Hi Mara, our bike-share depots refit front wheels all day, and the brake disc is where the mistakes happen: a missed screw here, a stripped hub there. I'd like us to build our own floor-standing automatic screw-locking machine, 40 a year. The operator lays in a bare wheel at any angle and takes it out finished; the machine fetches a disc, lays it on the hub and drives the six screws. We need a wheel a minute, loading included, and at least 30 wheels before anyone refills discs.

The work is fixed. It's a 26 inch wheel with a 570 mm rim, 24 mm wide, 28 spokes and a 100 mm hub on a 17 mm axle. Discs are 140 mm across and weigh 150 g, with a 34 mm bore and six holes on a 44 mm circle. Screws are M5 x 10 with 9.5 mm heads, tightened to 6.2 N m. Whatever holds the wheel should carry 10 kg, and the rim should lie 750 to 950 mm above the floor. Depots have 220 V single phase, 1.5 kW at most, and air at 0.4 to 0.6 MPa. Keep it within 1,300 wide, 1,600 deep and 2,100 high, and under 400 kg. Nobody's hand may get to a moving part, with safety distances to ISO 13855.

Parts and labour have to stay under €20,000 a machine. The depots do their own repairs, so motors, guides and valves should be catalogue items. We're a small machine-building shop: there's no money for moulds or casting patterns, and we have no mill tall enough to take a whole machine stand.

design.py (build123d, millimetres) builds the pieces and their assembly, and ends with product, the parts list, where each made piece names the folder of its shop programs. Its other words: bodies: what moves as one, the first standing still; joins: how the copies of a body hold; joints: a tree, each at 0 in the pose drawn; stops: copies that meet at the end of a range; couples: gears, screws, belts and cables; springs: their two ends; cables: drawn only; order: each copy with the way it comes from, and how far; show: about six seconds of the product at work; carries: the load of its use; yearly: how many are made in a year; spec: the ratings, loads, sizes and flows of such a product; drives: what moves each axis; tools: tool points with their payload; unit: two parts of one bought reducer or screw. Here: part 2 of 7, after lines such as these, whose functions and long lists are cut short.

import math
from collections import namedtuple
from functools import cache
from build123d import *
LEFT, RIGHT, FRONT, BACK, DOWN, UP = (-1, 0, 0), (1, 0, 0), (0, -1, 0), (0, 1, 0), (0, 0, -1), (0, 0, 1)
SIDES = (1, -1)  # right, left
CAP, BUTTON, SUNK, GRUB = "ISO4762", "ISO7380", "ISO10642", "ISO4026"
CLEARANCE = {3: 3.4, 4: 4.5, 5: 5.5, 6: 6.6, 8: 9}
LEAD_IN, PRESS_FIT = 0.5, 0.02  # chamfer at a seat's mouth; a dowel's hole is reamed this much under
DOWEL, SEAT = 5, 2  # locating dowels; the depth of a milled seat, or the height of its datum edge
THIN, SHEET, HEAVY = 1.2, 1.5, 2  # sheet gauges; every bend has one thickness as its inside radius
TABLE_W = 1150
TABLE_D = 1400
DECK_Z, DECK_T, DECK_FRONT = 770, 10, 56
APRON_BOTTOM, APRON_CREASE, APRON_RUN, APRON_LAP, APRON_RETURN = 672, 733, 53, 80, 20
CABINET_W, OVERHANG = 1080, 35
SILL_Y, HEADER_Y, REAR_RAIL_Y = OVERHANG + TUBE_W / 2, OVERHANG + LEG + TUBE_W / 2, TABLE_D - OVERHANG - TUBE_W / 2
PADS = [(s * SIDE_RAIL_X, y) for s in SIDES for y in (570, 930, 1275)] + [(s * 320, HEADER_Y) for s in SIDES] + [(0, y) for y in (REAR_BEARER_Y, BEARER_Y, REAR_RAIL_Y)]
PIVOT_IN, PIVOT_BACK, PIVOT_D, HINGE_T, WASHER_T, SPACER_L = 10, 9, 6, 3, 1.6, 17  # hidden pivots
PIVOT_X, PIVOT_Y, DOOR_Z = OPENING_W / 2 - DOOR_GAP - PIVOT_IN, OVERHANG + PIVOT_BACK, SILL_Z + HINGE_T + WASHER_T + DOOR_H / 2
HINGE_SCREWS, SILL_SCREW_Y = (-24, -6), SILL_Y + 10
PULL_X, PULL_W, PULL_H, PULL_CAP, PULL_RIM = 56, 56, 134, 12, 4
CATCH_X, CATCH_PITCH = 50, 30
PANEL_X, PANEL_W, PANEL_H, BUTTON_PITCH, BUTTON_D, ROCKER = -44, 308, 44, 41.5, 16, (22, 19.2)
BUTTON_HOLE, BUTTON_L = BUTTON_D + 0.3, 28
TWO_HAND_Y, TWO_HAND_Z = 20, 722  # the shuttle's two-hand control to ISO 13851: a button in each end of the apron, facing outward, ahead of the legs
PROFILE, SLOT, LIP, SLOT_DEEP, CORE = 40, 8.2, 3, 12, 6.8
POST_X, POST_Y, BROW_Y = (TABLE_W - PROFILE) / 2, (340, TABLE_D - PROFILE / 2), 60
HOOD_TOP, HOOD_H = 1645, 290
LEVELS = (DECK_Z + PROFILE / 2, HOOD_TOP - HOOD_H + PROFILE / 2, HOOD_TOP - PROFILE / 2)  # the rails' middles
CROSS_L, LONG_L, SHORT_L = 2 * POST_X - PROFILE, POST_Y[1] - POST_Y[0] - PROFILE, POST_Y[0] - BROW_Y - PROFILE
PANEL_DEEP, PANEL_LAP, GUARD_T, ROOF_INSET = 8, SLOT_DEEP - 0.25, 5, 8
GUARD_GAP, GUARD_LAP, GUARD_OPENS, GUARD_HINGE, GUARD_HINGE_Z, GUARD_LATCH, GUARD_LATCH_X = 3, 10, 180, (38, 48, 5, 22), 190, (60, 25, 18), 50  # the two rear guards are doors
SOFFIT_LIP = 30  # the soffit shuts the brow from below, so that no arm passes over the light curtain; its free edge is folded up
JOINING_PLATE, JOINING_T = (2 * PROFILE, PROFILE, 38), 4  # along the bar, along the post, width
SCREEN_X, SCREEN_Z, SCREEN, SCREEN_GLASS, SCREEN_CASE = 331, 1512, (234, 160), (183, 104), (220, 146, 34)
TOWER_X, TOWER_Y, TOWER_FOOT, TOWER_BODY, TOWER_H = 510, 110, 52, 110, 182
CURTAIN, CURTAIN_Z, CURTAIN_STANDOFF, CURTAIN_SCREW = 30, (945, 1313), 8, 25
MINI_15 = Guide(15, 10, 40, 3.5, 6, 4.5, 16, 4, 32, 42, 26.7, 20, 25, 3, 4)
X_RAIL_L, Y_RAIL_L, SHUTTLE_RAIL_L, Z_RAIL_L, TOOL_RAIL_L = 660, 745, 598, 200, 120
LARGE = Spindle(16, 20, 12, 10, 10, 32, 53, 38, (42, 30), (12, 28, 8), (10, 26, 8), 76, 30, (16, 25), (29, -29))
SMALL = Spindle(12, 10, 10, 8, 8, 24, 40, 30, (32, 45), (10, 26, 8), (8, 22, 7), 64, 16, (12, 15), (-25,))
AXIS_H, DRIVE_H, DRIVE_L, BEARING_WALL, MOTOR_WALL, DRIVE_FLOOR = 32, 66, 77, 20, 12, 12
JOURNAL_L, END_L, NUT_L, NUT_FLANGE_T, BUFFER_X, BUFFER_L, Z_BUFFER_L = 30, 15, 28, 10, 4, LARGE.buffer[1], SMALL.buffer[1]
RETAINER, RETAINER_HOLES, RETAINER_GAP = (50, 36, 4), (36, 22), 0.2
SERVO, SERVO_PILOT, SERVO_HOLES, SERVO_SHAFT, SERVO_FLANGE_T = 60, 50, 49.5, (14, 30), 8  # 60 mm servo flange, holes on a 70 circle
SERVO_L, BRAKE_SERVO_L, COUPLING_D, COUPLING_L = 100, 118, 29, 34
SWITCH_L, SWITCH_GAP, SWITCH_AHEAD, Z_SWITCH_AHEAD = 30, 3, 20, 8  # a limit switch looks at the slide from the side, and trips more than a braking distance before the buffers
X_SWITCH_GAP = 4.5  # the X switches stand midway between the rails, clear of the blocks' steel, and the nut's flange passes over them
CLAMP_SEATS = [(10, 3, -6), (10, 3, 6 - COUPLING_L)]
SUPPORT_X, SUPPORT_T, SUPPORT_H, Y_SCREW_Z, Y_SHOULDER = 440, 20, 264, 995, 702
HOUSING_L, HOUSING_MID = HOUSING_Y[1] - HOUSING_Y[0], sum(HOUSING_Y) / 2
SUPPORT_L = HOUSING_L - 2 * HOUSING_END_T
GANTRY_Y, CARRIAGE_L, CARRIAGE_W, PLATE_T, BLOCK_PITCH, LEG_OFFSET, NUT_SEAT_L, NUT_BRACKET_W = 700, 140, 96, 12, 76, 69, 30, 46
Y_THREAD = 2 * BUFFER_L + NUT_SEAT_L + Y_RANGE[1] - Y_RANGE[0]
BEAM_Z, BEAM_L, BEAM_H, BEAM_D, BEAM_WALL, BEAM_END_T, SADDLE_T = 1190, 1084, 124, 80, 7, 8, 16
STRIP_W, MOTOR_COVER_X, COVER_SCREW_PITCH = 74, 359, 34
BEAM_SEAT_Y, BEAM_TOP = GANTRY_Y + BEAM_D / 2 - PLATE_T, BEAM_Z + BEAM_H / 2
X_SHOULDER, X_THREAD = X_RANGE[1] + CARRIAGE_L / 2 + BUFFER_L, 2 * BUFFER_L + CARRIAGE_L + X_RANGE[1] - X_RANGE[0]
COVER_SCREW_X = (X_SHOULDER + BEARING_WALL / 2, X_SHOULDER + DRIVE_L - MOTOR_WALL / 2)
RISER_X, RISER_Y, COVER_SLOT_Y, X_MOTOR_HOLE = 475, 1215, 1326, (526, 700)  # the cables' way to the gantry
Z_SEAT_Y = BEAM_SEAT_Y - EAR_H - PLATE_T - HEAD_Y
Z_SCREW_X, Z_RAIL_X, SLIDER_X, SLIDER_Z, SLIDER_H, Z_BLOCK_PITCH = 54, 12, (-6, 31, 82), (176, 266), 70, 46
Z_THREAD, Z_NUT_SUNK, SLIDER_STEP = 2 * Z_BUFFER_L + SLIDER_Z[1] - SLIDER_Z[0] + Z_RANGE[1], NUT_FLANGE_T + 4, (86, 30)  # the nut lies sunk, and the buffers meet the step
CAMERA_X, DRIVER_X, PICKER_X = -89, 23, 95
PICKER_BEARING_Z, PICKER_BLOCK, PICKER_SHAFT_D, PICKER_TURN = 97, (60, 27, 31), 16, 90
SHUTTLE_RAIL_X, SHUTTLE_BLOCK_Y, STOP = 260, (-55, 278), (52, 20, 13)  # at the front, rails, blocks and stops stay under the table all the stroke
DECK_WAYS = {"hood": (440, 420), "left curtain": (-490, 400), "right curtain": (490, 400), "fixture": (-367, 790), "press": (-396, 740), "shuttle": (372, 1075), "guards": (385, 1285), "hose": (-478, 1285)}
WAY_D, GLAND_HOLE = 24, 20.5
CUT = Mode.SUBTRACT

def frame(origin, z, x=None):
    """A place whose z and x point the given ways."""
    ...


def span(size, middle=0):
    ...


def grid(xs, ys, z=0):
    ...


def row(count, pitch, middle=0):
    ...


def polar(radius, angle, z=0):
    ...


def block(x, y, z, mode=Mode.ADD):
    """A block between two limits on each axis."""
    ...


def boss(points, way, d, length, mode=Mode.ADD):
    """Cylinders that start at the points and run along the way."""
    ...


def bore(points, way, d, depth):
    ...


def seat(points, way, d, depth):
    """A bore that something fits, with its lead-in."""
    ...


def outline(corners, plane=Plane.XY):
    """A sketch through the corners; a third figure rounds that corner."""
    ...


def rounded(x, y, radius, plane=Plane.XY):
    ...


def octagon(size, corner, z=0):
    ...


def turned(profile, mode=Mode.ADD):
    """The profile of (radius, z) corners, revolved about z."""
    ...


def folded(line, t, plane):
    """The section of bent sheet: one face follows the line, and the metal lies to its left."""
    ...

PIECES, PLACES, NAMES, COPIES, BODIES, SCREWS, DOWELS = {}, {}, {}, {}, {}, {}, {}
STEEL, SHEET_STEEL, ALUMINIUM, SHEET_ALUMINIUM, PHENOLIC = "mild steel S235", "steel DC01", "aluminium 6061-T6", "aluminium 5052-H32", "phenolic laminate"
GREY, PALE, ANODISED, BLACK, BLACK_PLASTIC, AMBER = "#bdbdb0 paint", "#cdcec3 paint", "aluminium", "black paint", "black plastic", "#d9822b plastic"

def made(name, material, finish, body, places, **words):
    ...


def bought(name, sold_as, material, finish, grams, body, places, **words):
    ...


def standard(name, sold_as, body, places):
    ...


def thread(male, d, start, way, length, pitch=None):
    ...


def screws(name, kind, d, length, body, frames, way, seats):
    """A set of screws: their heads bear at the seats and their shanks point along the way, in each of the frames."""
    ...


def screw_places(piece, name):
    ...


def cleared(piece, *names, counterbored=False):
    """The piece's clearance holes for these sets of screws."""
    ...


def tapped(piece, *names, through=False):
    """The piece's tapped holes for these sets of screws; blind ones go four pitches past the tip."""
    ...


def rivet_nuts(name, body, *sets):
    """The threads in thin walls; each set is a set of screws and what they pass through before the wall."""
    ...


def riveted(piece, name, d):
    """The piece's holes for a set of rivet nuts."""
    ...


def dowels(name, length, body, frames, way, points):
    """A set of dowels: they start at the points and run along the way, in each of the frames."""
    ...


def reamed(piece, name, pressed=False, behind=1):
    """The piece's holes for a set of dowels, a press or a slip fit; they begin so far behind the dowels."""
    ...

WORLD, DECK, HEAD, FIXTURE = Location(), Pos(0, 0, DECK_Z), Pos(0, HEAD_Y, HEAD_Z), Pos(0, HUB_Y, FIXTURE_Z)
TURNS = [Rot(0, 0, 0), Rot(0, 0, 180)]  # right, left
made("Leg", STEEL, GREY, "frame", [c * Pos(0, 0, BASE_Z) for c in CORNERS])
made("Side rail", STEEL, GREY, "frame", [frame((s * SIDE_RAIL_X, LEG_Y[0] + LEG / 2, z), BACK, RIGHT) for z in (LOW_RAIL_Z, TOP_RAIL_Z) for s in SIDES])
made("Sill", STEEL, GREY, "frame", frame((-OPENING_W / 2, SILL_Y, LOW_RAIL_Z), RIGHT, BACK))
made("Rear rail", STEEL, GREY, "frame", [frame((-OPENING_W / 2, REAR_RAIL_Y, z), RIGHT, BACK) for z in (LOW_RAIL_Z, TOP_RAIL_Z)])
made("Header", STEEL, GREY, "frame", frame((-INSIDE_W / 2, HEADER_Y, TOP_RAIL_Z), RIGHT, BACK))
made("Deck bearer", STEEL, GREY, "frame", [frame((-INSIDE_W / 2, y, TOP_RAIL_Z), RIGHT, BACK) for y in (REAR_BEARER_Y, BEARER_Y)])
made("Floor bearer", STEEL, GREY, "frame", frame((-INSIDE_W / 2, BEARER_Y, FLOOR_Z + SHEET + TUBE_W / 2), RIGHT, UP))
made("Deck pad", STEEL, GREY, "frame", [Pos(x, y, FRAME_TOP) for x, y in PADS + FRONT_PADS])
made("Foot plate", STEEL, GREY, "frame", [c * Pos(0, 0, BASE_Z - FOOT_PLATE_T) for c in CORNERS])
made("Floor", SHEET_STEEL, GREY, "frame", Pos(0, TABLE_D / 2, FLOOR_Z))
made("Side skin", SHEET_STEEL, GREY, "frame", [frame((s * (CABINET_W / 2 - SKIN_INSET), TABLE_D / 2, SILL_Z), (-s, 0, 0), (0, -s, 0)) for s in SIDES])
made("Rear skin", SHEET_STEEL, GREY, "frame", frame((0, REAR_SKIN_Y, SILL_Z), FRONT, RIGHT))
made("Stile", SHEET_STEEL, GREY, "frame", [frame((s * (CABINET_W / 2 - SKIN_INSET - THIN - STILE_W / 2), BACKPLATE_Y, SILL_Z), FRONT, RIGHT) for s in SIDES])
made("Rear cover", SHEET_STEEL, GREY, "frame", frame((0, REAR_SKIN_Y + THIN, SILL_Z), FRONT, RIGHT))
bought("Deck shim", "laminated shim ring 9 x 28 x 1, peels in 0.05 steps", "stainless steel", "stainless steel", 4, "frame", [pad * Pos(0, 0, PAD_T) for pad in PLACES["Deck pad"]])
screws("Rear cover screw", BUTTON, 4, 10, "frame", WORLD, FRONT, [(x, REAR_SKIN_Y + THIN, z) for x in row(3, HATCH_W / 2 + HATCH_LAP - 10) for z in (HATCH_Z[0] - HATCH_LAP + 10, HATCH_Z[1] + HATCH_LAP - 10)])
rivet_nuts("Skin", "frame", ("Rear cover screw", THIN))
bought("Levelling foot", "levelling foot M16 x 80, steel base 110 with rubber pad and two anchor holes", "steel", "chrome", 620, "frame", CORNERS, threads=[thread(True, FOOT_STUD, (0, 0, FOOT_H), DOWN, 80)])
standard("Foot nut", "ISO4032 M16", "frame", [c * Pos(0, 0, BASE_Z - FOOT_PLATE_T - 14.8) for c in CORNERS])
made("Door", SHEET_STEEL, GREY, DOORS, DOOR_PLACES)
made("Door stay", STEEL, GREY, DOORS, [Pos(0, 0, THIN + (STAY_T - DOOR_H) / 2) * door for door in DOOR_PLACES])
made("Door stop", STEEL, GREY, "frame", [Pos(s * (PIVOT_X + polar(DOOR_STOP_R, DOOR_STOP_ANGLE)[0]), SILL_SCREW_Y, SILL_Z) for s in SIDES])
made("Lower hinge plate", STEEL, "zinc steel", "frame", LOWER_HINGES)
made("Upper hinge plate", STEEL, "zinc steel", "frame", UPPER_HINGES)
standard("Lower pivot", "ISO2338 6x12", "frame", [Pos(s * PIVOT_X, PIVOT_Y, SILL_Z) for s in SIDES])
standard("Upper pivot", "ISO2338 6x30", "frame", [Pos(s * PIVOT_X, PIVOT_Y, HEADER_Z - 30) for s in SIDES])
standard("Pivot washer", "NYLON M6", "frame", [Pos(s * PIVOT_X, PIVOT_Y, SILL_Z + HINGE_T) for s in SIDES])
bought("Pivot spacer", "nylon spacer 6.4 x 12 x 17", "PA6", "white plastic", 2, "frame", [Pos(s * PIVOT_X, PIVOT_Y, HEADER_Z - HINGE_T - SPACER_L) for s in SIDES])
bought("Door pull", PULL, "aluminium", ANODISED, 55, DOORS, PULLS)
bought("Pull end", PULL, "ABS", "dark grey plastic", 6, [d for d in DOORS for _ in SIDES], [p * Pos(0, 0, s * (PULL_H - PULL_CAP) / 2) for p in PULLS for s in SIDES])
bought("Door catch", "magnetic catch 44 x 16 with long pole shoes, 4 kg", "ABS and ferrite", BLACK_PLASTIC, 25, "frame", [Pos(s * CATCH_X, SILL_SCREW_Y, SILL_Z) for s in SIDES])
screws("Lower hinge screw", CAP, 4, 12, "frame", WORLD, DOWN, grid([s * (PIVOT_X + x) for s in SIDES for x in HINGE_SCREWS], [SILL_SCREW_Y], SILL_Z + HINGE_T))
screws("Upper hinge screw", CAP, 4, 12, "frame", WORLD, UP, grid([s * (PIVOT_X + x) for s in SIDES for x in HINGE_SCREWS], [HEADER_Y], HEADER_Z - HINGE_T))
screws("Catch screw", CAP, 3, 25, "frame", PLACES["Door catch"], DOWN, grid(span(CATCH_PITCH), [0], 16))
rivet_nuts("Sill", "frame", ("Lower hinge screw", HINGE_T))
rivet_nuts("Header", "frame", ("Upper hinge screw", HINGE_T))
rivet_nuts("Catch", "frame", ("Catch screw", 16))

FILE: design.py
def hinge_plate(name, screw, reach):
    with BuildPart() as plate:
        extrude(rounded((HINGE_SCREWS[0] - 8, 8), (-8, reach + 8), 3), HINGE_T / 2, UP, both=True)
        bore((0, 0, -HINGE_T / 2), UP, PIVOT_D - PRESS_FIT, HINGE_T)
        cleared(name, screw)
    return plate.part


@cache
def make_lower_hinge_plate():
    return hinge_plate("Lower hinge plate", "Lower hinge screw", SILL_SCREW_Y - PIVOT_Y)


@cache
def make_upper_hinge_plate():
    return hinge_plate("Upper hinge plate", "Upper hinge screw", HEADER_Y - PIVOT_Y)


@cache
def make_door_pull():
    length, cup = PULL_H - 2 * PULL_CAP, PULL_W - 2 * PULL_RIM
    with BuildPart() as pull:
        block(span(PULL_W), (-2.5, 0), span(length))
        block(span(cup), (0, 17), span(length))
        block(span(cup + 1.4), (THIN, THIN + 2), span(length - 20))  # barbs
        extrude(outline([(-9, -2.5), (cup / 2 - 1.5, -2.5), (cup / 2 - 1.5, 15.5, 12), (1.5 - cup / 2, 15.5, 4), (1.5 - cup / 2, 0), (-9, 0)]), length / 2 - 1.5, UP, both=True, mode=CUT)
    return pull.part


@cache
def make_pull_end():
    with BuildPart() as end:
        extrude(outline([(-PULL_W / 2, 0), (-PULL_W / 2, -4, 2), (PULL_W / 2, -4, 2), (PULL_W / 2, 0)]), PULL_CAP / 2, UP, both=True)
    return end.part


@cache
def make_door_catch():
    with BuildPart() as catch:
        block(span(CATCH_PITCH + 14), span(16), (0, 16))
        block(span(20), (OVERHANG + THIN - SILL_SCREW_Y, 0), (9, 16))  # pole shoes, over the door's flange
        cleared("Door catch", "Catch screw")
    return catch.part


# Deck, apron and button plate
APRON_TOP, DECK_W, DECK_BACK = DECK_Z + SHEET, TABLE_W - 2 * SHEET, TABLE_D - SHEET
SLOPE = frame((PANEL_X, APRON_RUN / 2, (APRON_CREASE + APRON_TOP) / 2), (0, APRON_CREASE - APRON_TOP, APRON_RUN), RIGHT)
BUTTONS = [SLOPE * Pos(x, 0, SHEET) for x in row(7, BUTTON_PITCH)]
TWO_HAND_BUTTONS = [frame((s * TABLE_W / 2, TWO_HAND_Y, TWO_HAND_Z), (s, 0, 0), UP) for s in SIDES]
ROUND_BUTTONS, EMERGENCY_STOP = BUTTONS[:2] + BUTTONS[4:], "emergency stop button 16 mm, 30 mm head, twist release, 2 NC, with guard"
made("Deck", ALUMINIUM, "#a3a69f paint", "frame", Pos(0, TABLE_D / 2, DECK_Z))
made("Apron", SHEET_STEEL, PALE, "frame", DECK)
made("Side skirt", SHEET_STEEL, PALE, "frame", [Pos(s * (TABLE_W - SHEET) / 2, 0, DECK_Z) for s in SIDES])
made("Rear skirt", SHEET_STEEL, PALE, "frame", Pos(0, DECK_BACK, DECK_Z))
made("Button plate", SHEET_ALUMINIUM, "#e6e7de paint", "frame", SLOPE)
bought("Push button", "flush stainless button switch 16 mm, 1 NO and 1 NC, 24 V 3 A", "stainless steel", "stainless steel", 14, "frame", ROUND_BUTTONS + TWO_HAND_BUTTONS, threads=[thread(True, BUTTON_D, (0, 0, 0), DOWN, 14, 1)])
bought("Emergency stop", EMERGENCY_STOP, "PC", "red plastic", 22, "frame", BUTTONS[3], threads=[thread(True, BUTTON_D, (0, 0, 0), DOWN, 14, 1)])
bought("Stop guard", EMERGENCY_STOP, "PC", "yellow plastic", 6, "frame", BUTTONS[3])
bought("Panel nut", "panel nut M16 x 1", "brass", "nickel", 3, "frame", [b * Pos(0, 0, -SHEET - 3) for b in ROUND_BUTTONS + BUTTONS[3:4] + TWO_HAND_BUTTONS], threads=[thread(False, BUTTON_D, (0, 0, 0), UP, 3, 1)])
bought("Power switch", "red control power switch with rocker and lamp, 21 x 24, 2-pole, 6 A", "PA6", "red plastic", 9, "frame", BUTTONS[2])
screws("Deck screw", SUNK, 8, 20, "frame", DECK, DOWN, [(x, y, 0) for x, y in PADS])
screws("Apron screw", BUTTON, 4, 10, "frame", WORLD, DOWN, grid(span(1000), [APRON_LAP - 12], APRON_TOP))
screws("Right skirt screw", BUTTON, 4, 10, "frame", DECK, LEFT, grid([TABLE_W / 2], row(4, 380, TABLE_D / 2), -DECK_T / 2))
screws("Left skirt screw", BUTTON, 4, 10, "frame", DECK, RIGHT, grid([-TABLE_W / 2], row(4, 380, TABLE_D / 2), -DECK_T / 2))
screws("Rear skirt screw", BUTTON, 4, 10, "frame", DECK, FRONT, grid(row(3, 480), [TABLE_D], -DECK_T / 2))
screws("Button plate screw", BUTTON, 3, 10, "frame", SLOPE, DOWN, grid(span(PANEL_W - 10), span(PANEL_H - 12), SHEET))
rivet_nuts("Apron", "frame", ("Button plate screw", SHEET))


def make_deck():
    mid = TABLE_D / 2
    with BuildPart() as deck:
        block(span(DECK_W), (DECK_FRONT - mid, DECK_BACK - mid), (-DECK_T, 0))
        bore([(x, y - mid, 0) for x, y in DECK_WAYS.values()], DOWN, WAY_D, DECK_T)
        extrude(rounded(span(30, RISER_X), span(110, RISER_Y - mid), 10), DECK_T, DOWN, mode=CUT)
        for s in SIDES:  # bare seats for the supports and the shuttle's rails, each with its datum edge on the inner side
            for x, width, y, length in ((SUPPORT_X, SUPPORT_T, HOUSING_MID, SUPPORT_L - 4), (SHUTTLE_RAIL_X, MINI_15.width, SHUTTLE_RAIL_Y, SHUTTLE_RAIL_L + 14)):
                extrude(rounded(sorted((s * (x - width / 2), s * (x + width / 2 + 5))), span(length, y - mid), 6), SEAT, DOWN, mode=CUT)
        cleared("Deck", "Deck screw", "Post screw", "Support screw", "Housing foot screw", "Pillar foot screw", "Cylinder foot screw", "Rail guard screw", "Deck earth screw")
        tapped("Deck", "Right skirt screw", "Left skirt screw", "Rear skirt screw")
        tapped("Deck", "Apron screw", "Shuttle rail screw", "Rail stop screw", "Shuttle anchor screw", "Magazine screw", through=True)
    return deck.part


def make_apron():
    bottom, crease = APRON_BOTTOM - DECK_Z, APRON_CREASE - DECK_Z
    with BuildPart() as apron:
        extrude(folded([(APRON_LAP, SHEET), (APRON_RUN, SHEET), (0, crease), (0, bottom), (APRON_RETURN, bottom)], SHEET, Plane.YZ), DECK_W / 2, RIGHT, both=True)
        slope = Plane(DECK.inverse() * SLOPE)
        extrude(rounded(span(PANEL_W - 24), span(PANEL_H - 14), 4, slope), 2 * SHEET, slope.z_dir, both=True, mode=CUT)
        cleared("Apron", "Apron screw")
        riveted("Apron", "Apron", 3)
    return apron.part


@cache
def make_side_skirt():
    bottom = APRON_BOTTOM - DECK_Z
    with BuildPart() as skirt:
        extrude(outline([(0, bottom, 3), (TABLE_D, bottom, 3), (TABLE_D, 0), (APRON_RUN - 2, 0), (0, APRON_CREASE - DECK_Z, 3)], Plane.YZ), SHEET / 2, RIGHT, both=True)
        bore((-SHEET / 2, TWO_HAND_Y, TWO_HAND_Z - DECK_Z), RIGHT, BUTTON_HOLE, SHEET)
        cleared("Side skirt", "Right skirt screw")
    return skirt.part


def make_rear_skirt():
    with BuildPart() as skirt:
        block(span(DECK_W), (0, SHEET), (APRON_BOTTOM - DECK_Z, 0))
        cleared("Rear skirt", "Rear skirt screw")
    return skirt.part


def make_button_plate():
    xs = row(7, BUTTON_PITCH)
    with BuildPart() as plate:
        extrude(rounded(span(PANEL_W), span(PANEL_H), 4), SHEET, UP)
        bore(grid(xs[:2] + xs[3:], [0]), UP, BUTTON_HOLE, SHEET)
        block(span(ROCKER[0], xs[2]), span(ROCKER[1]), (0, SHEET), CUT)
        cleared("Button plate", "Button plate screw")
    return plate.part


@cache
def make_push_button():
    r = BUTTON_D / 2
    with BuildPart() as button:
        turned([(0, -BUTTON_L), (r - 1, -BUTTON_L), (r - 1, -14), (r, -14), (r, 0), (r + 1.5, 0), (r + 1.5, 0.8), (r - 0.5, 1.8), (r - 1.5, 1.8), (r - 1.5, 1), (r - 2, 1), (r - 2, 1.8), (0, 1.8)])
    return button.part


def make_emergency_stop():
    r = BUTTON_D / 2
    with BuildPart() as button:
        turned([(0, -34), (r - 0.5, -34), (r - 0.5, -14), (r, -14), (r, 1.5), (10, 1.5), (10, 13), (14.5, 14), (14.5, 24, 3), (0, 25)])
    return button.part


def make_stop_guard():
    with BuildPart() as guard:
        turned([(BUTTON_D / 2, 0), (22, 0), (22, 2), (18, 5), (17.5, 20), (16, 20), (16, 1.5), (BUTTON_D / 2, 1.5)])
        block(span(50), span(16), (9, 20), CUT)  # finger gaps for the release
    return guard.part


def make_power_switch():
    w, h = ROCKER[0] - 0.2, ROCKER[1] - 0.2
    with BuildPart() as switch:
        block(span(24), span(21), (0, 2))
        block(span(w), span(h), (-20, 0))
        block(span(10), span(h + 1.2), (-SHEET - 2, -SHEET))  # barbs
        extrude(outline([(-7, 2), (7, 2), (7, 6), (0, 3.5), (-7, 3)], Plane.YZ), 9, RIGHT, both=True)
    return switch.part


# ---------------------------------------------------------------- Hood

BAR_X, BAY_Y = -POST_X + PROFILE / 2, (BROW_Y + PROFILE / 2, POST_Y[0] + PROFILE / 2)
POSTS = [Pos(s * POST_X, y, DECK_Z) for y in POST_Y for s in SIDES]
BROW_POSTS = [Pos(s * POST_X, BROW_Y, HOOD_TOP - HOOD_H) for s in SIDES]
CROSS_BARS = [frame((BAR_X, y, LEVELS[k]), RIGHT, BACK) for y, k in ((POST_Y[1], 0), (POST_Y[1], 1), (BROW_Y, 1), (POST_Y[1], 2), (BROW_Y, 2), (POST_Y[0], 2))]
LONG_BARS = [frame((s * POST_X, BAY_Y[1], z), BACK, RIGHT) for z in LEVELS for s in SIDES]
SHORT_BARS = [frame((s * POST_X, BAY_Y[0], z), BACK, RIGHT) for z in LEVELS[1:] for s in SIDES]
SLOT_FLOOR = PROFILE / 2 - SLOT_DEEP  # from a bar's middle
HOOD_PANEL_H, GUARD_H, GUARD_Z = LEVELS[2] - LEVELS[1] - 2 * SLOT_FLOOR - 0.5, LEVELS[1] - LEVELS[0], sum(LEVELS[:2]) / 2
GUARDS, GUARD_HINGE_X, GUARD_HINGE_Y = ("right guard", "left guard"), POST_X - GUARD_HINGE[3], TABLE_D + 2 * GUARD_T
GUARD_HINGES = [Pos(s * GUARD_HINGE_X, GUARD_HINGE_Y, GUARD_Z + z) * Rot(0, flip, 0) for s, flip in zip(SIDES, (0, 180)) for z in span(2 * GUARD_HINGE_Z)]
GUARD_LATCHES = [Pos(s * GUARD_LATCH_X, POST_Y[1], LEVELS[1] - PROFILE / 2) for s in SIDES]
HINGE, SAFETY_SWITCH = "hinge 76 x 48 for profile 40 and a 5 mm pane, opens 180 degrees", "coded safety switch with magnetic latch 18 N, two channels, 24 V, and its actuator"
JOININGS = [(s, LEVELS[k], up) for k, up in ((1, 1), (2, -1)) for s in SIDES]  # side, level and the way along the post


def in_bay(x, y, out, level):
    """A panel's place: it stands on the floor of the slot at that level, x along it and y inward."""
    return frame((x, y, LEVELS[level] + SLOT_FLOOR), UP, (-out[1], out[0], 0))


def slot_nuts(name, grip, across):
    """The nuts of a set of screws in the profile's slots; grip is what the screws pass through before the profile."""
    ends = [[(place * Pos(0, 0, -grip - LIP - k)).position for k in (0, 1)] for place in PLACES[f"{name} screw"]]
    bought(f"{name} nut", SLOT_NUT, "steel", "zinc steel", 4, "frame", [frame(a, b - a, across) for a, b in ends], threads=[thread(False, 5, (0, 0, -2), UP, 6)])


SLOT_NUT = "sliding slot nut M5 for 8 mm slots"
LONG_BAYS = [(s * POST_X, sum(POST_Y) / 2, (s, 0)) for s in SIDES]
made("Post", "aluminium 6063-T6", ANODISED, "frame", POSTS)
made("Brow post", "aluminium 6063-T6", ANODISED, "frame", BROW_POSTS)
made("Cross bar", "aluminium 6063-T6", ANODISED, "frame", CROSS_BARS)
made("Long bar", "aluminium 6063-T6", ANODISED, "frame", LONG_BARS)
made("Short bar", "aluminium 6063-T6", ANODISED, "frame", SHORT_BARS)
made("Front panel", SHEET_ALUMINIUM, PALE, "frame", in_bay(0, BROW_Y, (0, -1), 1))
made("Rear panel", SHEET_ALUMINIUM, PALE, "frame", in_bay(0, POST_Y[1], (0, 1), 1))
made("Long panel", SHEET_ALUMINIUM, PALE, "frame", [in_bay(*bay, 1) for bay in LONG_BAYS])
made("Short panel", SHEET_ALUMINIUM, PALE, "frame", [in_bay(s * POST_X, (BROW_Y + POST_Y[0]) / 2, (s, 0), 1) for s in SIDES])
made("Soffit", SHEET_ALUMINIUM, PALE, "frame", Pos(0, BROW_Y + SLOT_FLOOR, LEVELS[1] - SLOT / 2))
made("Side guard", "PC", "clear", "frame", [frame((s * TABLE_W / 2, sum(POST_Y) / 2, GUARD_Z), (s, 0, 0), (0, s, 0)) for s in SIDES])
made("Rear guard", "PC", "clear", GUARDS, [Pos(0, TABLE_D + GUARD_T / 2, GUARD_Z) * turn for turn in TURNS])
made("Joining plate", ALUMINIUM, ANODISED, "frame", [frame((s * (TABLE_W + JOINING_T) / 2, POST_Y[0], z), (-up, 0, 0), FRONT) for s, z, up in JOININGS])
made("Roof", SHEET_ALUMINIUM, "#9a9c98 paint", "frame", Pos(0, TABLE_D / 2, HOOD_TOP))
bought("Post hinge", HINGE, "zinc", BLACK, 85, "frame", GUARD_HINGES)
bought("Guard hinge", HINGE, "zinc", BLACK, 50, [g for g in GUARDS for _ in SIDES], GUARD_HINGES)
bought("Guard knob", "knob 30 with inside thread M5", "PA6", BLACK_PLASTIC, 14, GUARDS, [frame((s * GUARD_LATCH_X, TABLE_D + GUARD_T, GUARD_Z), BACK) for s in SIDES], threads=[thread(False, 5, (0, 0, 0), UP, 10)])
bought("Guard switch", SAFETY_SWITCH, "PA6", "yellow plastic", 60, "frame", GUARD_LATCHES)
bought("Guard actuator", SAFETY_SWITCH, "PA6", "yellow plastic", 25, GUARDS, GUARD_LATCHES, threads=[thread(False, 4, (x, PROFILE / 2, -10), FRONT, 10) for x in span(40)])
bought("Post strip", "slot cover strip for slot 8, 585 long", "PVC", BLACK_PLASTIC, 15, "frame", POSTS[:2])
bought("Brow strip", "slot cover strip for slot 8, 290 long", "PVC", BLACK_PLASTIC, 7, "frame", BROW_POSTS)
bought("Bar strip", "slot cover strip for slot 8, 1070 long", "PVC", BLACK_PLASTIC, 27, "frame", [frame((BAR_X, BROW_Y, z), RIGHT, DOWN) for z in LEVELS[1:]])
bought("End cap", "end cap for profile 40 x 40", "PA6", BLACK_PLASTIC, 6, "frame", BROW_POSTS)
screws("Post screw", CAP, 8, 25, "frame", POSTS, UP, [(0, 0, -DECK_T)])
screws("Roof screw", BUTTON, 8, 16, "frame", WORLD, DOWN, grid(span(2 * POST_X), (BROW_Y, *POST_Y), HOOD_TOP + SHEET))
for bar, bars, bar_l in (("Cross", CROSS_BARS, CROSS_L), ("Long", LONG_BARS, LONG_L)):  # the heads slide in the posts' slots
    screws(f"{bar} bar screw", BUTTON, 8, 16, "frame", [b * end for b in bars for end in (Rot(0, 0, 0), Pos(0, 0, bar_l) * Rot(180, 0, 0))], UP, [(0, 0, -LIP)])
screws("Short bar screw", BUTTON, 8, 16, "frame", SHORT_BARS, UP, [(0, 0, -LIP)])  # the brow's rear ends hang on the joining plates, whose screws are reached from outside
screws("Post joining screw", BUTTON, 5, 12, "frame", [frame((s * (TABLE_W / 2 + JOINING_T), POST_Y[0], z + up * k), (s, 0, 0)) for s, z, up in JOININGS for k in (0, JOINING_PLATE[1])], DOWN, [(0, 0, 0)])
screws("Bar joining screw", BUTTON, 5, 12, "frame", [frame((s * (TABLE_W / 2 + JOINING_T), POST_Y[0] - k, z), (s, 0, 0)) for s, z, _ in JOININGS for k in (PROFILE, JOINING_PLATE[0])], DOWN, [(0, 0, 0)])
screws("Side guard screw", BUTTON, 5, 12, "frame", PLACES["Side guard"], DOWN, [(x, y, GUARD_T) for y in span(GUARD_H) for x in row(3, 450)])
screws("Post hinge screw", SUNK, 5, 18, "frame", GUARD_HINGES, FRONT, [(GUARD_HINGE[3], 0, z) for z in span(28)])
screws("Guard hinge screw", SUNK, 5, 18, [g for g in GUARDS for _ in range(4)], GUARD_HINGES, FRONT, [(-GUARD_HINGE[3], 0, z) for z in span(28)])
standard("Guard hinge nut", "ISO7040 M5", [g for g in GUARDS for _ in range(4)], [screw * frame((0, 0, -2 * GUARD_T), DOWN) for screw in PLACES["Guard hinge screw"]])
screws("Guard knob screw", BUTTON, 5, 12, GUARDS, PLACES["Guard knob"], UP, [(0, 0, -GUARD_T)])
screws("Guard switch screw", BUTTON, 5, 25, "frame", GUARD_LATCHES, UP, grid(span(40), [0], -GUARD_LATCH[2]))
screws("Guard actuator screw", BUTTON, 4, 12, [g for g in GUARDS for _ in SIDES], GUARD_LATCHES, FRONT, grid(span(40), [PROFILE / 2 + GUARD_T], -10))
for screw_set, clamped, crosswise in (("Post joining", JOINING_T, BACK), ("Bar joining", JOINING_T, UP), ("Side guard", GUARD_T, UP), ("Post hinge", 2 * GUARD_T, RIGHT), ("Guard switch", GUARD_LATCH[2], BACK)):
    slot_nuts(screw_set, clamped, crosswise)


def profile_corners():
    """The outline of the 40 x 40 profile, and its four corner voids."""
    a, s = PROFILE / 2, SLOT / 2
    side = [(a, -a + 1.5), (a, -s), (a - LIP, -s), (a - LIP, -10), (a - 6.2, -10), (SLOT_FLOOR, -4.2), (SLOT_FLOOR, 4.2), (a - 6.2, 10), (a - LIP, 10), (a - LIP, s), (a, s), (a, a - 1.5)]
    quarters = lambda points: [[(x * c - y * n, x * n + y * c) for x, y in points] for c, n in ((1, 0), (0, 1), (-1, 0), (0, -1))]
    return [p for quarter in quarters(side) for p in quarter], quarters([(12, 12), (a - 2, 12), (a - 2, a - 2), (12, a - 2)])


def profile_bar(length, key_holes=(), ends=(0, 1)):
    corners, voids = profile_corners()
    with BuildPart() as bar:
        with BuildSketch():
            Polygon(*corners, align=None)
            for void in voids:
                Polygon(*void, align=None, mode=CUT)
            Circle(CORE / 2, mode=CUT)
        extrude(amount=length)
        for end in ends:
            bore((0, 0, end * length), DOWN if end else UP, 8, 17)  # M8
        for z in key_holes:  # the key reaches the bars' screws through these
            bore((-PROFILE / 2, 0, z), RIGHT, 5.8, PROFILE)
            bore((0, -PROFILE / 2, z), BACK, 5.8, PROFILE)
    return bar.part


@cache
def make_post():
    return profile_bar(HOOD_TOP - DECK_Z, [z - DECK_Z for z in LEVELS])


@cache
def make_brow_post():
    return profile_bar(HOOD_H, span(HOOD_H - PROFILE, HOOD_H / 2), ends=(1,))


@cache
def make_cross_bar():
    return profile_bar(CROSS_L)


@cache
def make_long_bar():
    return profile_bar(LONG_L)


@cache
def make_short_bar():
    return profile_bar(SHORT_L, ends=(0,))


def hood_panel(length):
    y0, y1 = span(PANEL_DEEP)
    extrude(folded([(y1, HOOD_PANEL_H), (y0, HOOD_PANEL_H), (y0, 0), (y1, 0)], SHEET, Plane.YZ), length / 2 + PANEL_LAP, RIGHT, both=True)


def make_front_panel():
    with BuildPart() as panel:
        hood_panel(CROSS_L)
        block(span(SCREEN_CASE[0] + 0.4, SCREEN_X), span(PANEL_DEEP), span(SCREEN_CASE[1] + 0.4, SCREEN_Z - LEVELS[1] - SLOT_FLOOR), CUT)
    return panel.part


def make_rear_panel():
    with BuildPart() as panel:
        hood_panel(CROSS_L)
    return panel.part


@cache
def make_long_panel():
    with BuildPart() as panel:
        hood_panel(LONG_L)
    return panel.part


@cache
def make_short_panel():
    with BuildPart() as panel:
        hood_panel(SHORT_L)
    return panel.part


def make_soffit():
    depth, half = SLOT_DEEP + SHORT_L - 0.5, CROSS_L / 2 + PANEL_LAP
    with BuildPart() as soffit:
        extrude(folded([(0, PANEL_DEEP), (0, 0), (depth, 0), (depth, SOFFIT_LIP)], SHEET, Plane.YZ), half, RIGHT, both=True)
        for s in SIDES:
            end = (s * (CROSS_L / 2 - 0.5), s * half)
            block(end, (0, SLOT_DEEP + 0.5), (0, PANEL_DEEP), CUT)  # clears the brow post
            block(end, (0, depth), (PANEL_DEEP, SOFFIT_LIP), CUT)  # goes into the short bar's slot
    return soffit.part


@cache
def make_joining_plate():
    (along, up, _), a = JOINING_PLATE, JOINING_PLATE[2] / 2
    with BuildPart() as plate:
        extrude(outline([(-a, -a, 4), (along + a, -a, 4), (along + a, a, 4), (a, a, 6), (a, up + a, 4), (-a, up + a, 4)]), JOINING_T / 2, UP, both=True)
        cleared("Joining plate", "Post joining screw", "Bar joining screw")
    return plate.part


@cache
def make_side_guard():
    with BuildPart() as pane:  # it comes off from outside, for work on the Y drive
        extrude(rounded(span(LONG_L - 4), span(GUARD_H + 2 * GUARD_LAP + 4), 4), GUARD_T, UP)
        with screw_places("Side guard", "Side guard screw"):
            boss((0, 0, 0), DOWN, CLEARANCE[6], GUARD_T, CUT)  # room for the pane to grow with heat
    return pane.part


@cache
def make_rear_guard():
    with BuildPart() as pane:  # the magazine is filled through it
        extrude(rounded((GUARD_GAP / 2, GUARD_HINGE_X - GUARD_GAP), span(GUARD_H - PROFILE + 2 * GUARD_LAP), 4, Plane.XZ), GUARD_T / 2, BACK, both=True)
        bore([(GUARD_HINGE_X - GUARD_HINGE[3], -GUARD_T, z + k) for z in span(2 * GUARD_HINGE_Z) for k in span(28)], BACK, CLEARANCE[5], 2 * GUARD_T)
        cleared("Rear guard", "Guard knob screw", "Guard actuator screw")
    return pane.part


@cache
def make_post_hinge():
    reach, height, r, _ = GUARD_HINGE
    with BuildPart() as leaf:
        block((r + 0.2, reach), (-2 * GUARD_T, 0), span(height))
        for z in (-height / 2, height / 6 + 0.1):  # knuckles
            boss((0, 0, z), UP, 2 * r, height / 3 - 0.1)
            block((0, r + 1), (-r, 0), (z, z + height / 3 - 0.1))
        boss((0, 0, -height / 2), UP, r, height)  # pin
        cleared("Post hinge", "Post hinge screw")
    return leaf.part


@cache
def make_guard_hinge():
    reach, height, r, _ = GUARD_HINGE
    with BuildPart() as leaf:
        block((-reach, -r - 0.2), (-GUARD_T, 0), span(height))
        boss((0, 0, -height / 6), UP, 2 * r, height / 3)
        block((-r - 1, 0), (-r, 0), span(height / 3))
        bore((0, 0, -height / 2), UP, r + 0.06, height)
        cleared("Guard hinge", "Guard hinge screw")
    return leaf.part


@cache
def make_guard_knob():
    with BuildPart() as knob:
        turned([(2.5, 0), (8, 0), (7, 12, 3), (15, 17, 2), (15, 25, 4), (0, 26), (0, 10), (2.5, 10)])
    return knob.part


@cache
def make_guard_switch():
    width, depth, height = GUARD_LATCH
    with BuildPart() as switch:
        block(span(width), (7 - depth, 7), (-height, 0))
        cleared("Guard switch", "Guard switch screw")
    return switch.part


@cache
def make_guard_actuator():
    with BuildPart() as actuator:
        block(span(GUARD_LATCH[0]), (8, PROFILE / 2), (-GUARD_LATCH[2], -2))
        bore(grid(span(40), [PROFILE / 2], -10), FRONT, 4, 10)
    return actuator.part


@cache
def make_strip(length):
    a, s = -PROFILE / 2, SLOT / 2
    half = [(s + 0.6, a - 0.6), (s + 0.6, a), (s, a), (s, a + LIP), (s + 0.4, a + LIP), (s - 0.8, a + LIP + 1.2), (s - 0.8, a + 0.4)]
    with BuildPart() as strip:
        extrude(outline(half + [(-x, y) for x, y in half[::-1]]), length, UP)
    return strip.part


@cache
def make_end_cap():
    with BuildPart() as cap:
        extrude(rounded(span(PROFILE), span(PROFILE), 2), 4, DOWN)
        boss((0, 0, 0), UP, CORE + 0.08, 10)
    return cap.part


def make_roof():
    with BuildPart() as roof:
        extrude(rounded(span(TABLE_W - 2 * ROOF_INSET), (BROW_Y - PROFILE / 2 - TABLE_D / 2, TABLE_D / 2), 3), SHEET, UP)
        bore((TOWER_X, TOWER_Y - TABLE_D / 2, 0), UP, 14, SHEET)
        cleared("Roof", "Roof screw", "Tower screw", "Hose clip screw")
    return roof.part


# Touchscreen, tower light and light curtain
SCREEN_AT, TOWER_AT = frame((SCREEN_X, BROW_Y - PANEL_DEEP / 2, SCREEN_Z), FRONT, RIGHT), Pos(TOWER_X, TOWER_Y, HOOD_TOP + SHEET)
TOUCHSCREEN, TOWER_LIGHT, LIGHT_CURTAIN = "touchscreen 8 inch, 24 V 8 W, with panel clips", "tower light 45 mm, three-colour LED, 24 V 2 W, folding foot", "safety light curtain pair, 360 mm, 14 mm beams, responds in 8 ms, 24 V, with end brackets"
CURTAINS = [turn * Pos(POST_X - PROFILE / 2, 0, 0) for turn in TURNS]
CURTAIN_ENDS = [Pos(0, POST_Y[0], z) * c * flip for c in CURTAINS for z, flip in zip(CURTAIN_Z, (Rot(180, 0, 0), Rot(0, 0, 0)))]
CURTAIN_MID = -CURTAIN_STANDOFF - CURTAIN / 2
bought("Touchscreen", TOUCHSCREEN, "ABS", "#1e1e20 plastic", 700, "frame", SCREEN_AT)
bought("Screen glass", TOUCHSCREEN, "PC", "#2b3448 plastic", 50, "frame", SCREEN_AT)
bought("Tower base", TOWER_LIGHT, "ABS", "white plastic", 110, "frame", TOWER_AT)
bought("Tower lamp", TOWER_LIGHT, "PC", "#19e86a plastic", 50, "frame", TOWER_AT * Pos(0, 0, TOWER_BODY))
bought("Light curtain", LIGHT_CURTAIN, "aluminium", "#e8a800 paint", 330, "frame", [Pos(0, POST_Y[0], CURTAIN_Z[0]) * c * Pos(CURTAIN_MID, 0, 0) for c in CURTAINS])
bought("Curtain end", LIGHT_CURTAIN, "PA6-GF30", BLACK_PLASTIC, 22, "frame", CURTAIN_ENDS)
bought("Hammer nut", SLOT_NUT, "steel", "zinc steel", 4, "frame", [e * frame((LIP, 0, CURTAIN_SCREW), RIGHT, BACK) for e in CURTAIN_ENDS], threads=[thread(False, 5, (0, 0, -2), UP, 6)])
screws("Tower screw", BUTTON, 3, 12, "frame", TOWER_AT, DOWN, grid([0], span(TOWER_FOOT - 10), 5))
standard("Tower nut", "ISO10511 M3", "frame", [TOWER_AT * frame((0, y, -SHEET), DOWN) for y in span(TOWER_FOOT - 10)])
screws("Curtain screw", BUTTON, 5, 16, "frame", CURTAIN_ENDS, RIGHT, [(-CURTAIN_STANDOFF, 0, CURTAIN_SCREW)])


def make_touchscreen():
    w, h, deep = SCREEN_CASE
    with BuildPart() as screen:
        extrude(rounded(span(SCREEN[0]), span(SCREEN[1]), 2), 6, UP)
        block(span(SCREEN_GLASS[0]), span(SCREEN_GLASS[1]), (4, 6), CUT)
        add(make_screen_glass(), mode=CUT)
        block(span(w), span(h), (-deep, 0))
        for x in span(w - 70):  # panel clips
            block(span(14, x), span(h + 1.6), (-SHEET - 4, -SHEET))
    return screen.part


def make_screen_glass():
    with BuildPart() as glass:
        block(span(SCREEN_GLASS[0] + 4), span(SCREEN_GLASS[1] + 4), (4, 5))
    return glass.part

def make_tower_base():
    with BuildPart() as base:
        boss((0, 0, 0), UP, TOWER_FOOT, 5)
        extrude(outline([(-18, 5), (18, 5), (18, 56, 14), (-18, 56, 14)], Plane.XZ), 11, BACK, both=True)  # folding knuckle
        boss((0, -14, 40), BACK, 14, 28)
        turned([(0, 55), (13, 55), (13, 66), (18, 66), (22.5, TOWER_BODY), (0, TOWER_BODY)])
        cleared("Tower base", "Tower screw")
    return base.part


def make_tower_lamp():
    with BuildPart() as lamp:
        turned([(0, 0), (22.5, 0), (20, TOWER_H - TOWER_BODY, 7), (0, TOWER_H - TOWER_BODY)])
    return lamp.part


@cache
def make_light_curtain():
    length = CURTAIN_Z[1] - CURTAIN_Z[0]
    with BuildPart() as curtain:
        extrude(rounded(span(CURTAIN), span(CURTAIN), 4), length, UP)
        block((-CURTAIN / 2, 1 - CURTAIN / 2), span(14), (0, length), CUT)  # window
        boss((0, 0, 0), DOWN, 10, 18)  # M12 plug
    return curtain.part


@cache
def make_curtain_end():
    with BuildPart() as end:
        extrude(rounded(span(CURTAIN + 2, CURTAIN_MID), span(CURTAIN + 2), 4), 10, UP)
        block((-CURTAIN_STANDOFF, 0), span(20), (-24, CURTAIN_SCREW + 10))
        bore((CURTAIN_MID, 0, 0), UP, 10, 10)
        cleared("Curtain end", "Curtain screw")
    return end.part


@cache
def make_hammer_nut():
    with BuildPart() as nut:
        block(span(16), span(7.8), (0, 4))
        block(span(7.8), span(7.8), (-2, 0))
        bore((0, 0, -2), UP, 5, 6)
    return nut.part


# ---------------------------------------------------------------- Ball screw drives

def nut_holes(size, z):
    circle, angle = size.holes
    return [polar(circle / 2, a, z) for a in (angle, 180 - angle, 180 + angle, -angle)]


@cache
def make_ball_screw(size, length):
    r, j, e, t, groove = size.d / 2, size.journal / 2, size.end / 2, size.tail / 2, length + size.floating[2]
    with BuildPart() as screw:
        turned([(0, -JOURNAL_L - END_L), (e, -JOURNAL_L - END_L), (e, -JOURNAL_L), (j, -JOURNAL_L), (j, 0), (r - 0.3, 0), (r, 0.3), (r, length - 0.8), (r - 0.8, length), (t, length),
                (t, groove), (t - 0.2, groove), (t - 0.2, groove + 1.1), (t, groove + 1.1), (t, groove + 3), (0, groove + 3)])
    return screw.part


@cache
def make_ball_nut(size):
    with BuildPart() as nut:
        boss((0, 0, 0), UP, size.flange, NUT_FLANGE_T)
        block(span(size.flange), span(size.flats), (0, NUT_FLANGE_T), Mode.INTERSECT)
        boss((0, 0, 0), DOWN, size.nut - 0.04, NUT_L)
        bore((0, 0, -NUT_L), UP, size.d + 0.06, NUT_L + NUT_FLANGE_T)
        bore(nut_holes(size, 0), UP, CLEARANCE[4], NUT_FLANGE_T)
    return nut.part


@cache
def make_circlip(d):
    with BuildPart() as clip:
        boss((0, 0, 0), UP, d + 3, 1)
        bore((0, 0, 0), UP, d - 0.4, 1)
        block((0, d), span(2), (0, 1), CUT)
    return clip.part


@cache
def make_coupling(bore_a, bore_b):
    with BuildPart() as part:
        boss((0, 0, 0), DOWN, COUPLING_D, COUPLING_L)
        for z in (-14, -21):  # the disc packs between the hubs
            turned([(10, z), (COUPLING_D, z), (COUPLING_D, z + 1), (10, z + 1)], CUT)
        bore((0, 0, 0), DOWN, bore_a, END_L + 1)
        bore((0, 0, -COUPLING_L), UP, bore_b, COUPLING_L - END_L - 1)
        for z in ((-12, 0), (-COUPLING_L, -22)):  # slit clamping hubs
            block((0, COUPLING_D), span(1.2), z, CUT)
        bore(CLAMP_SEATS, BACK, 5.8, COUPLING_D)
        bore(CLAMP_SEATS, FRONT, CLEARANCE[3], CLAMP_SEATS[0][1])
        bore(CLAMP_SEATS, FRONT, 3, COUPLING_D)
    return part.part


def coupling(name, bore_a, bore_b, body, place):
    taps = [thread(False, 3, (x, -0.6, z), FRONT, 7) for x, _, z in CLAMP_SEATS]
    bought(f"{name} coupling", f"clamping disc coupling 29 x 34, 4 N m, bores {bore_a} and {bore_b}", "aluminium", ANODISED, 45, body, place, threads=taps)
    screws(f"{name} coupling screw", CAP, 3, 10, body, place, FRONT, CLAMP_SEATS)


def motor_plugs(length, angled=False):
    """Power and encoder plug of a servo. The cables leave straight out, or angled towards its rear, one over the other."""
    tops = [(0, SERVO / 2 + 19, 45 - length), (0, SERVO / 2 + 10, 16 - length)]
    return [(x, y - 5, z - 7) for x, y, z in tops] if angled else tops


@cache
def make_servo_case(length):
    with BuildPart() as case:
        extrude(rounded(span(SERVO), span(SERVO), 4), SERVO_FLANGE_T, DOWN)
        extrude(octagon(SERVO, 18), length - 26, DOWN)
        extrude(octagon(SERVO - 4, 16), length, DOWN)  # encoder cap
        boss((0, 0, 0), UP, SERVO_PILOT - 0.04, 3)
        for _, y, z in motor_plugs(length):
            block(span(20), (SERVO / 2 - 3, y), span(18, z))
        bore((0, 0, -12), DOWN, 30.6, length - 44)
        bore((0, 0, 3), DOWN, SERVO_SHAFT[0] + 0.04, length - 20)
        bore(grid(span(SERVO_HOLES), span(SERVO_HOLES)), DOWN, CLEARANCE[5], SERVO_FLANGE_T)
    return case.part


@cache
def make_servo_rotor(length):
    with BuildPart() as rotor:
        boss((0, 0, SERVO_SHAFT[1]), DOWN, SERVO_SHAFT[0], SERVO_SHAFT[1] + length - 18)
        boss((0, 0, -12.05), DOWN, 30, length - 44.1)
    return rotor.part


@cache
def make_buffer(size):
    d, length = size.buffer
    with BuildPart() as buffer:
        turned([(0, -6), (2, -6), (2, 0), (d / 2, 0), (0.45 * d, length), (0, length)])
    return buffer.part


@cache
def make_limit_switch():
    with BuildPart() as switch:
        boss((0, 0, 0), DOWN, 8, SWITCH_L)
    return switch.part


def proximity_switches(name, sold_as, body, places, out, behind=0):
    """Switches that are screwed into a wall and stand so far out of it, each with its lock nut on the wall's face, or behind a wall so thick."""
    bought(name, sold_as, "nickel-plated brass", "nickel", 12, body, places, threads=[thread(True, 8, (0, 0, 0), DOWN, SWITCH_L, 1)])
    standard(f"{name.split()[0]} switch nut", "ISO4035 M8x1", body, [place * Pos(0, 0, -out - behind) * Rot(180 if behind else 0, 0, 0) for place in places])


def switch_holes(piece, name):
    with screw_places(piece, name):
        boss((0, 0, 0), DOWN, 8, 2 * SWITCH_L, CUT)  # M8 x 1


def locating_bearings(name, size, fixed, turning, at):
    """A pair of angular contact bearings, held by a retainer outside and a lock nut inside."""
    d, outside, width = size.fixed
    sold_as, pair = f"angular contact ball bearing {7001 if size is LARGE else 7000}, {d} x {outside} x {width}, sealed", [at * Pos(0, 0, -k * width) for k in (2, 1)]
    bought(f"{name} bearing outer ring", sold_as, "bearing steel", "bright steel", 15, fixed, pair)
    bought(f"{name} bearing inner ring", sold_as, "bearing steel", "bright steel", 7, turning, pair)
    bought(f"{name} lock nut", f"self-locking spindle nut M{d} x 1", "steel", "blackened steel", 7, turning, at * Pos(0, 0, -2 * width - d / 2), threads=[thread(False, d, (0, 0, 0), UP, d / 2, 1)])
    screws(f"{name} retainer screw", CAP, 4, 12, fixed, at, DOWN, grid(span(RETAINER_HOLES[0]), span(RETAINER_HOLES[1]), RETAINER[2]))


def drive(name, size, length, fixed, moving, at, nut_z, motor, motor_l, grams, seat_t, seat_screw_l, flag, gap=SWITCH_GAP, nuts_behind=False):
    """Screw, nut, bearings, coupling, motor, buffers and limit switches of one axis. flag: how far from the seat, aside and from the buffers the switches see the slide."""
    turning, ball_screw = f"{name.lower()} screw", f"ball screw and nut {size.d} x {size.lead}, thread {length} long"
    motor_at, tail, out = at * Pos(0, 0, -DRIVE_L), at * Pos(0, 0, length), flag[0] - gap
    ahead, flange = size.buffer[1] + flag[2], NUT_FLANGE_T if size is LARGE else 0  # towards the tail a large nut's flange leads the slide, and trips the switch
    floating = f"BEARING {6000 if size is LARGE else 608}"
    bought(f"{name} ball screw", ball_screw, "bearing steel", "bright steel", round(0.0058 * size.d ** 2 * (length + 35)), turning, at, threads=[thread(True, size.journal, (0, 0, -JOURNAL_L), UP, 14, 1)])
    bought(f"{name} ball nut", ball_screw, "bearing steel", "grey steel", 228 if size is LARGE else 140, moving, at * Pos(0, 0, nut_z))
    locating_bearings(name, size, fixed, turning, at)
    standard(f"{name} tail bearing outer ring", floating, fixed, tail)
    standard(f"{name} tail bearing inner ring", floating, turning, tail)
    bought(f"{name} circlip", f"external circlip DIN 471 for {size.tail} mm", "spring steel", "blackened steel", 0.4, turning, tail * Pos(0, 0, size.floating[2] + 0.05))
    coupling(name, size.end, SERVO_SHAFT[0], turning, at * Pos(0, 0, -JOURNAL_L))
    bought(f"{name} motor case", motor, "aluminium and steel", BLACK, grams, fixed, motor_at)
    bought(f"{name} motor rotor", motor, "steel", "bright steel", 300, turning, motor_at)
    bought(f"{name} buffer", f"polyurethane buffer {size.buffer[0]} x {size.buffer[1]}, 90 Shore A, with stud M4", "TPU", "black rubber", 7 if size is LARGE else 3, fixed,
           [at * frame((BUFFER_X, y, z), way) for z, way in ((0, UP), (length, DOWN)) for y in size.buffers_at], threads=[thread(True, 4, (0, 0, 0), DOWN, 6)])
    proximity_switches(f"{name} limit switch", "inductive proximity switch M8 x 30, 6 mm on all metals, 24 V, home and limit", fixed,
                       [at * frame((out - AXIS_H, flag[1], z), RIGHT, BACK) for z in (ahead, length - ahead + flange)], out, seat_t if nuts_behind else 0)
    screws(f"{name} motor screw", CAP, 5, 16, fixed, motor_at, UP, grid(span(SERVO_HOLES), span(SERVO_HOLES), -SERVO_FLANGE_T))
    screws(f"{name} nut screw", CAP, 4, 20, moving, at, DOWN, nut_holes(size, nut_z + NUT_FLANGE_T))
    tail_screws = row(2 if size is LARGE else 1, 14, length + size.tail_l / 2)
    screws(f"{name} seat screw", CAP, 5, seat_screw_l, fixed, at, RIGHT, [(-AXIS_H - seat_t, y, z) for y in span(28) for z in (-30, -54, *tail_screws)])
    dowels(name, 20, fixed, at, RIGHT, [(-AXIS_H - PLATE_T, y, z) for y in span(50) for z in (-42, length + size.tail_l / 2)])


def motor_block(piece, axis, size):
    across, high, (_, outside, width) = span(size.width), (-AXIS_H, DRIVE_H - AXIS_H), size.fixed
    with BuildPart() as part:
        block(high, across, (-DRIVE_L, 0))
        block((DRIVE_FLOOR - AXIS_H, high[1]), across, (MOTOR_WALL - DRIVE_L, -BEARING_WALL), CUT)
        block(high, span(RETAINER[1] + 1), (-RETAINER_GAP, 0), CUT)  # the retainer bears on the bearings alone
        seat((0, 0, -RETAINER_GAP), DOWN, outside, 2 * width - RETAINER_GAP)
        bore((0, 0, 0), DOWN, outside - 3, BEARING_WALL)
        seat((0, 0, -DRIVE_L), UP, SERVO_PILOT, 4)
        bore((0, 0, -DRIVE_L), UP, COUPLING_D + 8, MOTOR_WALL)
        bore(grid([BUFFER_X], size.buffers_at), DOWN, 4, 10)
        reamed(piece, axis)
        if size is LARGE:  # on the X axis the covers are screwed to it
            bore([(high[1], y, X_SHOULDER - x) for x in COVER_SCREW_X for y in span(COVER_SCREW_PITCH)], LEFT, 3, 8)
        tapped(piece, f"{axis} retainer screw", f"{axis} motor screw", f"{axis} seat screw")
    return part.part


def tail_block(piece, axis, size):
    with BuildPart() as part:
        block((-AXIS_H, DRIVE_H - AXIS_H), span(size.width), (0, size.tail_l))
        seat((0, 0, 0), UP, size.floating[1], size.floating[2] + 0.4)
        bore((0, 0, 0), UP, size.floating[1] - 4, size.tail_l)
        bore(grid([BUFFER_X], size.buffers_at), UP, 4, 10)
        reamed(piece, axis)
        tapped(piece, f"{axis} seat screw")
    return part.part


@cache
def make_motor_block():
    return motor_block("Motor block", "Y", LARGE)


@cache
def make_tail_block():
    return tail_block("Tail block", "Y", LARGE)


def make_z_motor_block():
    return motor_block("Z motor block", "Z", SMALL)


def make_z_tail_block():
    return tail_block("Z tail block", "Z", SMALL)


@cache
def make_retainer():
    with BuildPart() as retainer:
        extrude(rounded(span(RETAINER[0]), span(RETAINER[1]), 4), RETAINER[2], UP)
        bore((0, 0, 0), UP, 23, RETAINER[2])
        cleared("Retainer", "Y retainer screw")
    return retainer.part


SERVO_400 = "AC servo motor 400 W 220 V, 1.27 N m, 3000 rpm, 60 mm flange, absolute encoder"
SERVO_200 = "AC servo motor 200 W 220 V, 0.64 N m, 3000 rpm, 60 mm flange, absolute encoder, spring-applied brake 1.3 N m 24 V"
Y_DRIVE = frame((SUPPORT_X + SUPPORT_T / 2 + AXIS_H, Y_SHOULDER, Y_SCREW_Z), BACK, RIGHT)
X_DRIVE = frame((X_SHOULDER, BEAM_SEAT_Y - AXIS_H, BEAM_Z), LEFT, FRONT)
Z_DRIVE = HEAD * frame((Z_SCREW_X, Z_SEAT_Y - AXIS_H, SLIDER_Z[1] + Z_BUFFER_L), DOWN, FRONT)
PICKER_AXIS = HEAD * frame((PICKER_X, 0, PICKER_BEARING_Z), DOWN, RIGHT)
drive("Y", LARGE, Y_THREAD, "frame", "gantry", Y_DRIVE, BUFFER_L + NUT_SEAT_L, SERVO_400, SERVO_L, 950, SUPPORT_T, 30, (AXIS_H - NUT_BRACKET_W / 2, 14, SWITCH_AHEAD))
drive("X", LARGE, X_THREAD, "gantry", "saddle", X_DRIVE, X_SHOULDER + NUT_SEAT_L / 2, SERVO_400, SERVO_L, 950, PLATE_T, 20, (AXIS_H - NUT_BRACKET_W / 2, 0, SWITCH_AHEAD + (CARRIAGE_L - NUT_SEAT_L) / 2),
      X_SWITCH_GAP, nuts_behind=True)
drive("Z", SMALL, Z_THREAD, "saddle", "head", Z_DRIVE, Z_BUFFER_L + SLIDER_Z[1] - SLIDER_Z[0] - Z_NUT_SUNK, SERVO_200, BRAKE_SERVO_L, 1000, PLATE_T, 20, (MINI_15.top, SMALL.buffers_at[0], Z_SWITCH_AHEAD))
made("Motor block", ALUMINIUM, ANODISED, ("frame", "gantry"), [Y_DRIVE, X_DRIVE])
made("Tail block", ALUMINIUM, ANODISED, ("frame", "gantry"), [Y_DRIVE * Pos(0, 0, Y_THREAD), X_DRIVE * Pos(0, 0, X_THREAD)])
made("Z motor block", ALUMINIUM, ANODISED, "saddle", Z_DRIVE)
made("Z tail block", ALUMINIUM, ANODISED, "saddle", Z_DRIVE * Pos(0, 0, Z_THREAD))
made("Retainer", STEEL, "blackened steel", ("frame", "gantry", "saddle", "picker slide"), [Y_DRIVE, X_DRIVE, Z_DRIVE, PICKER_AXIS])
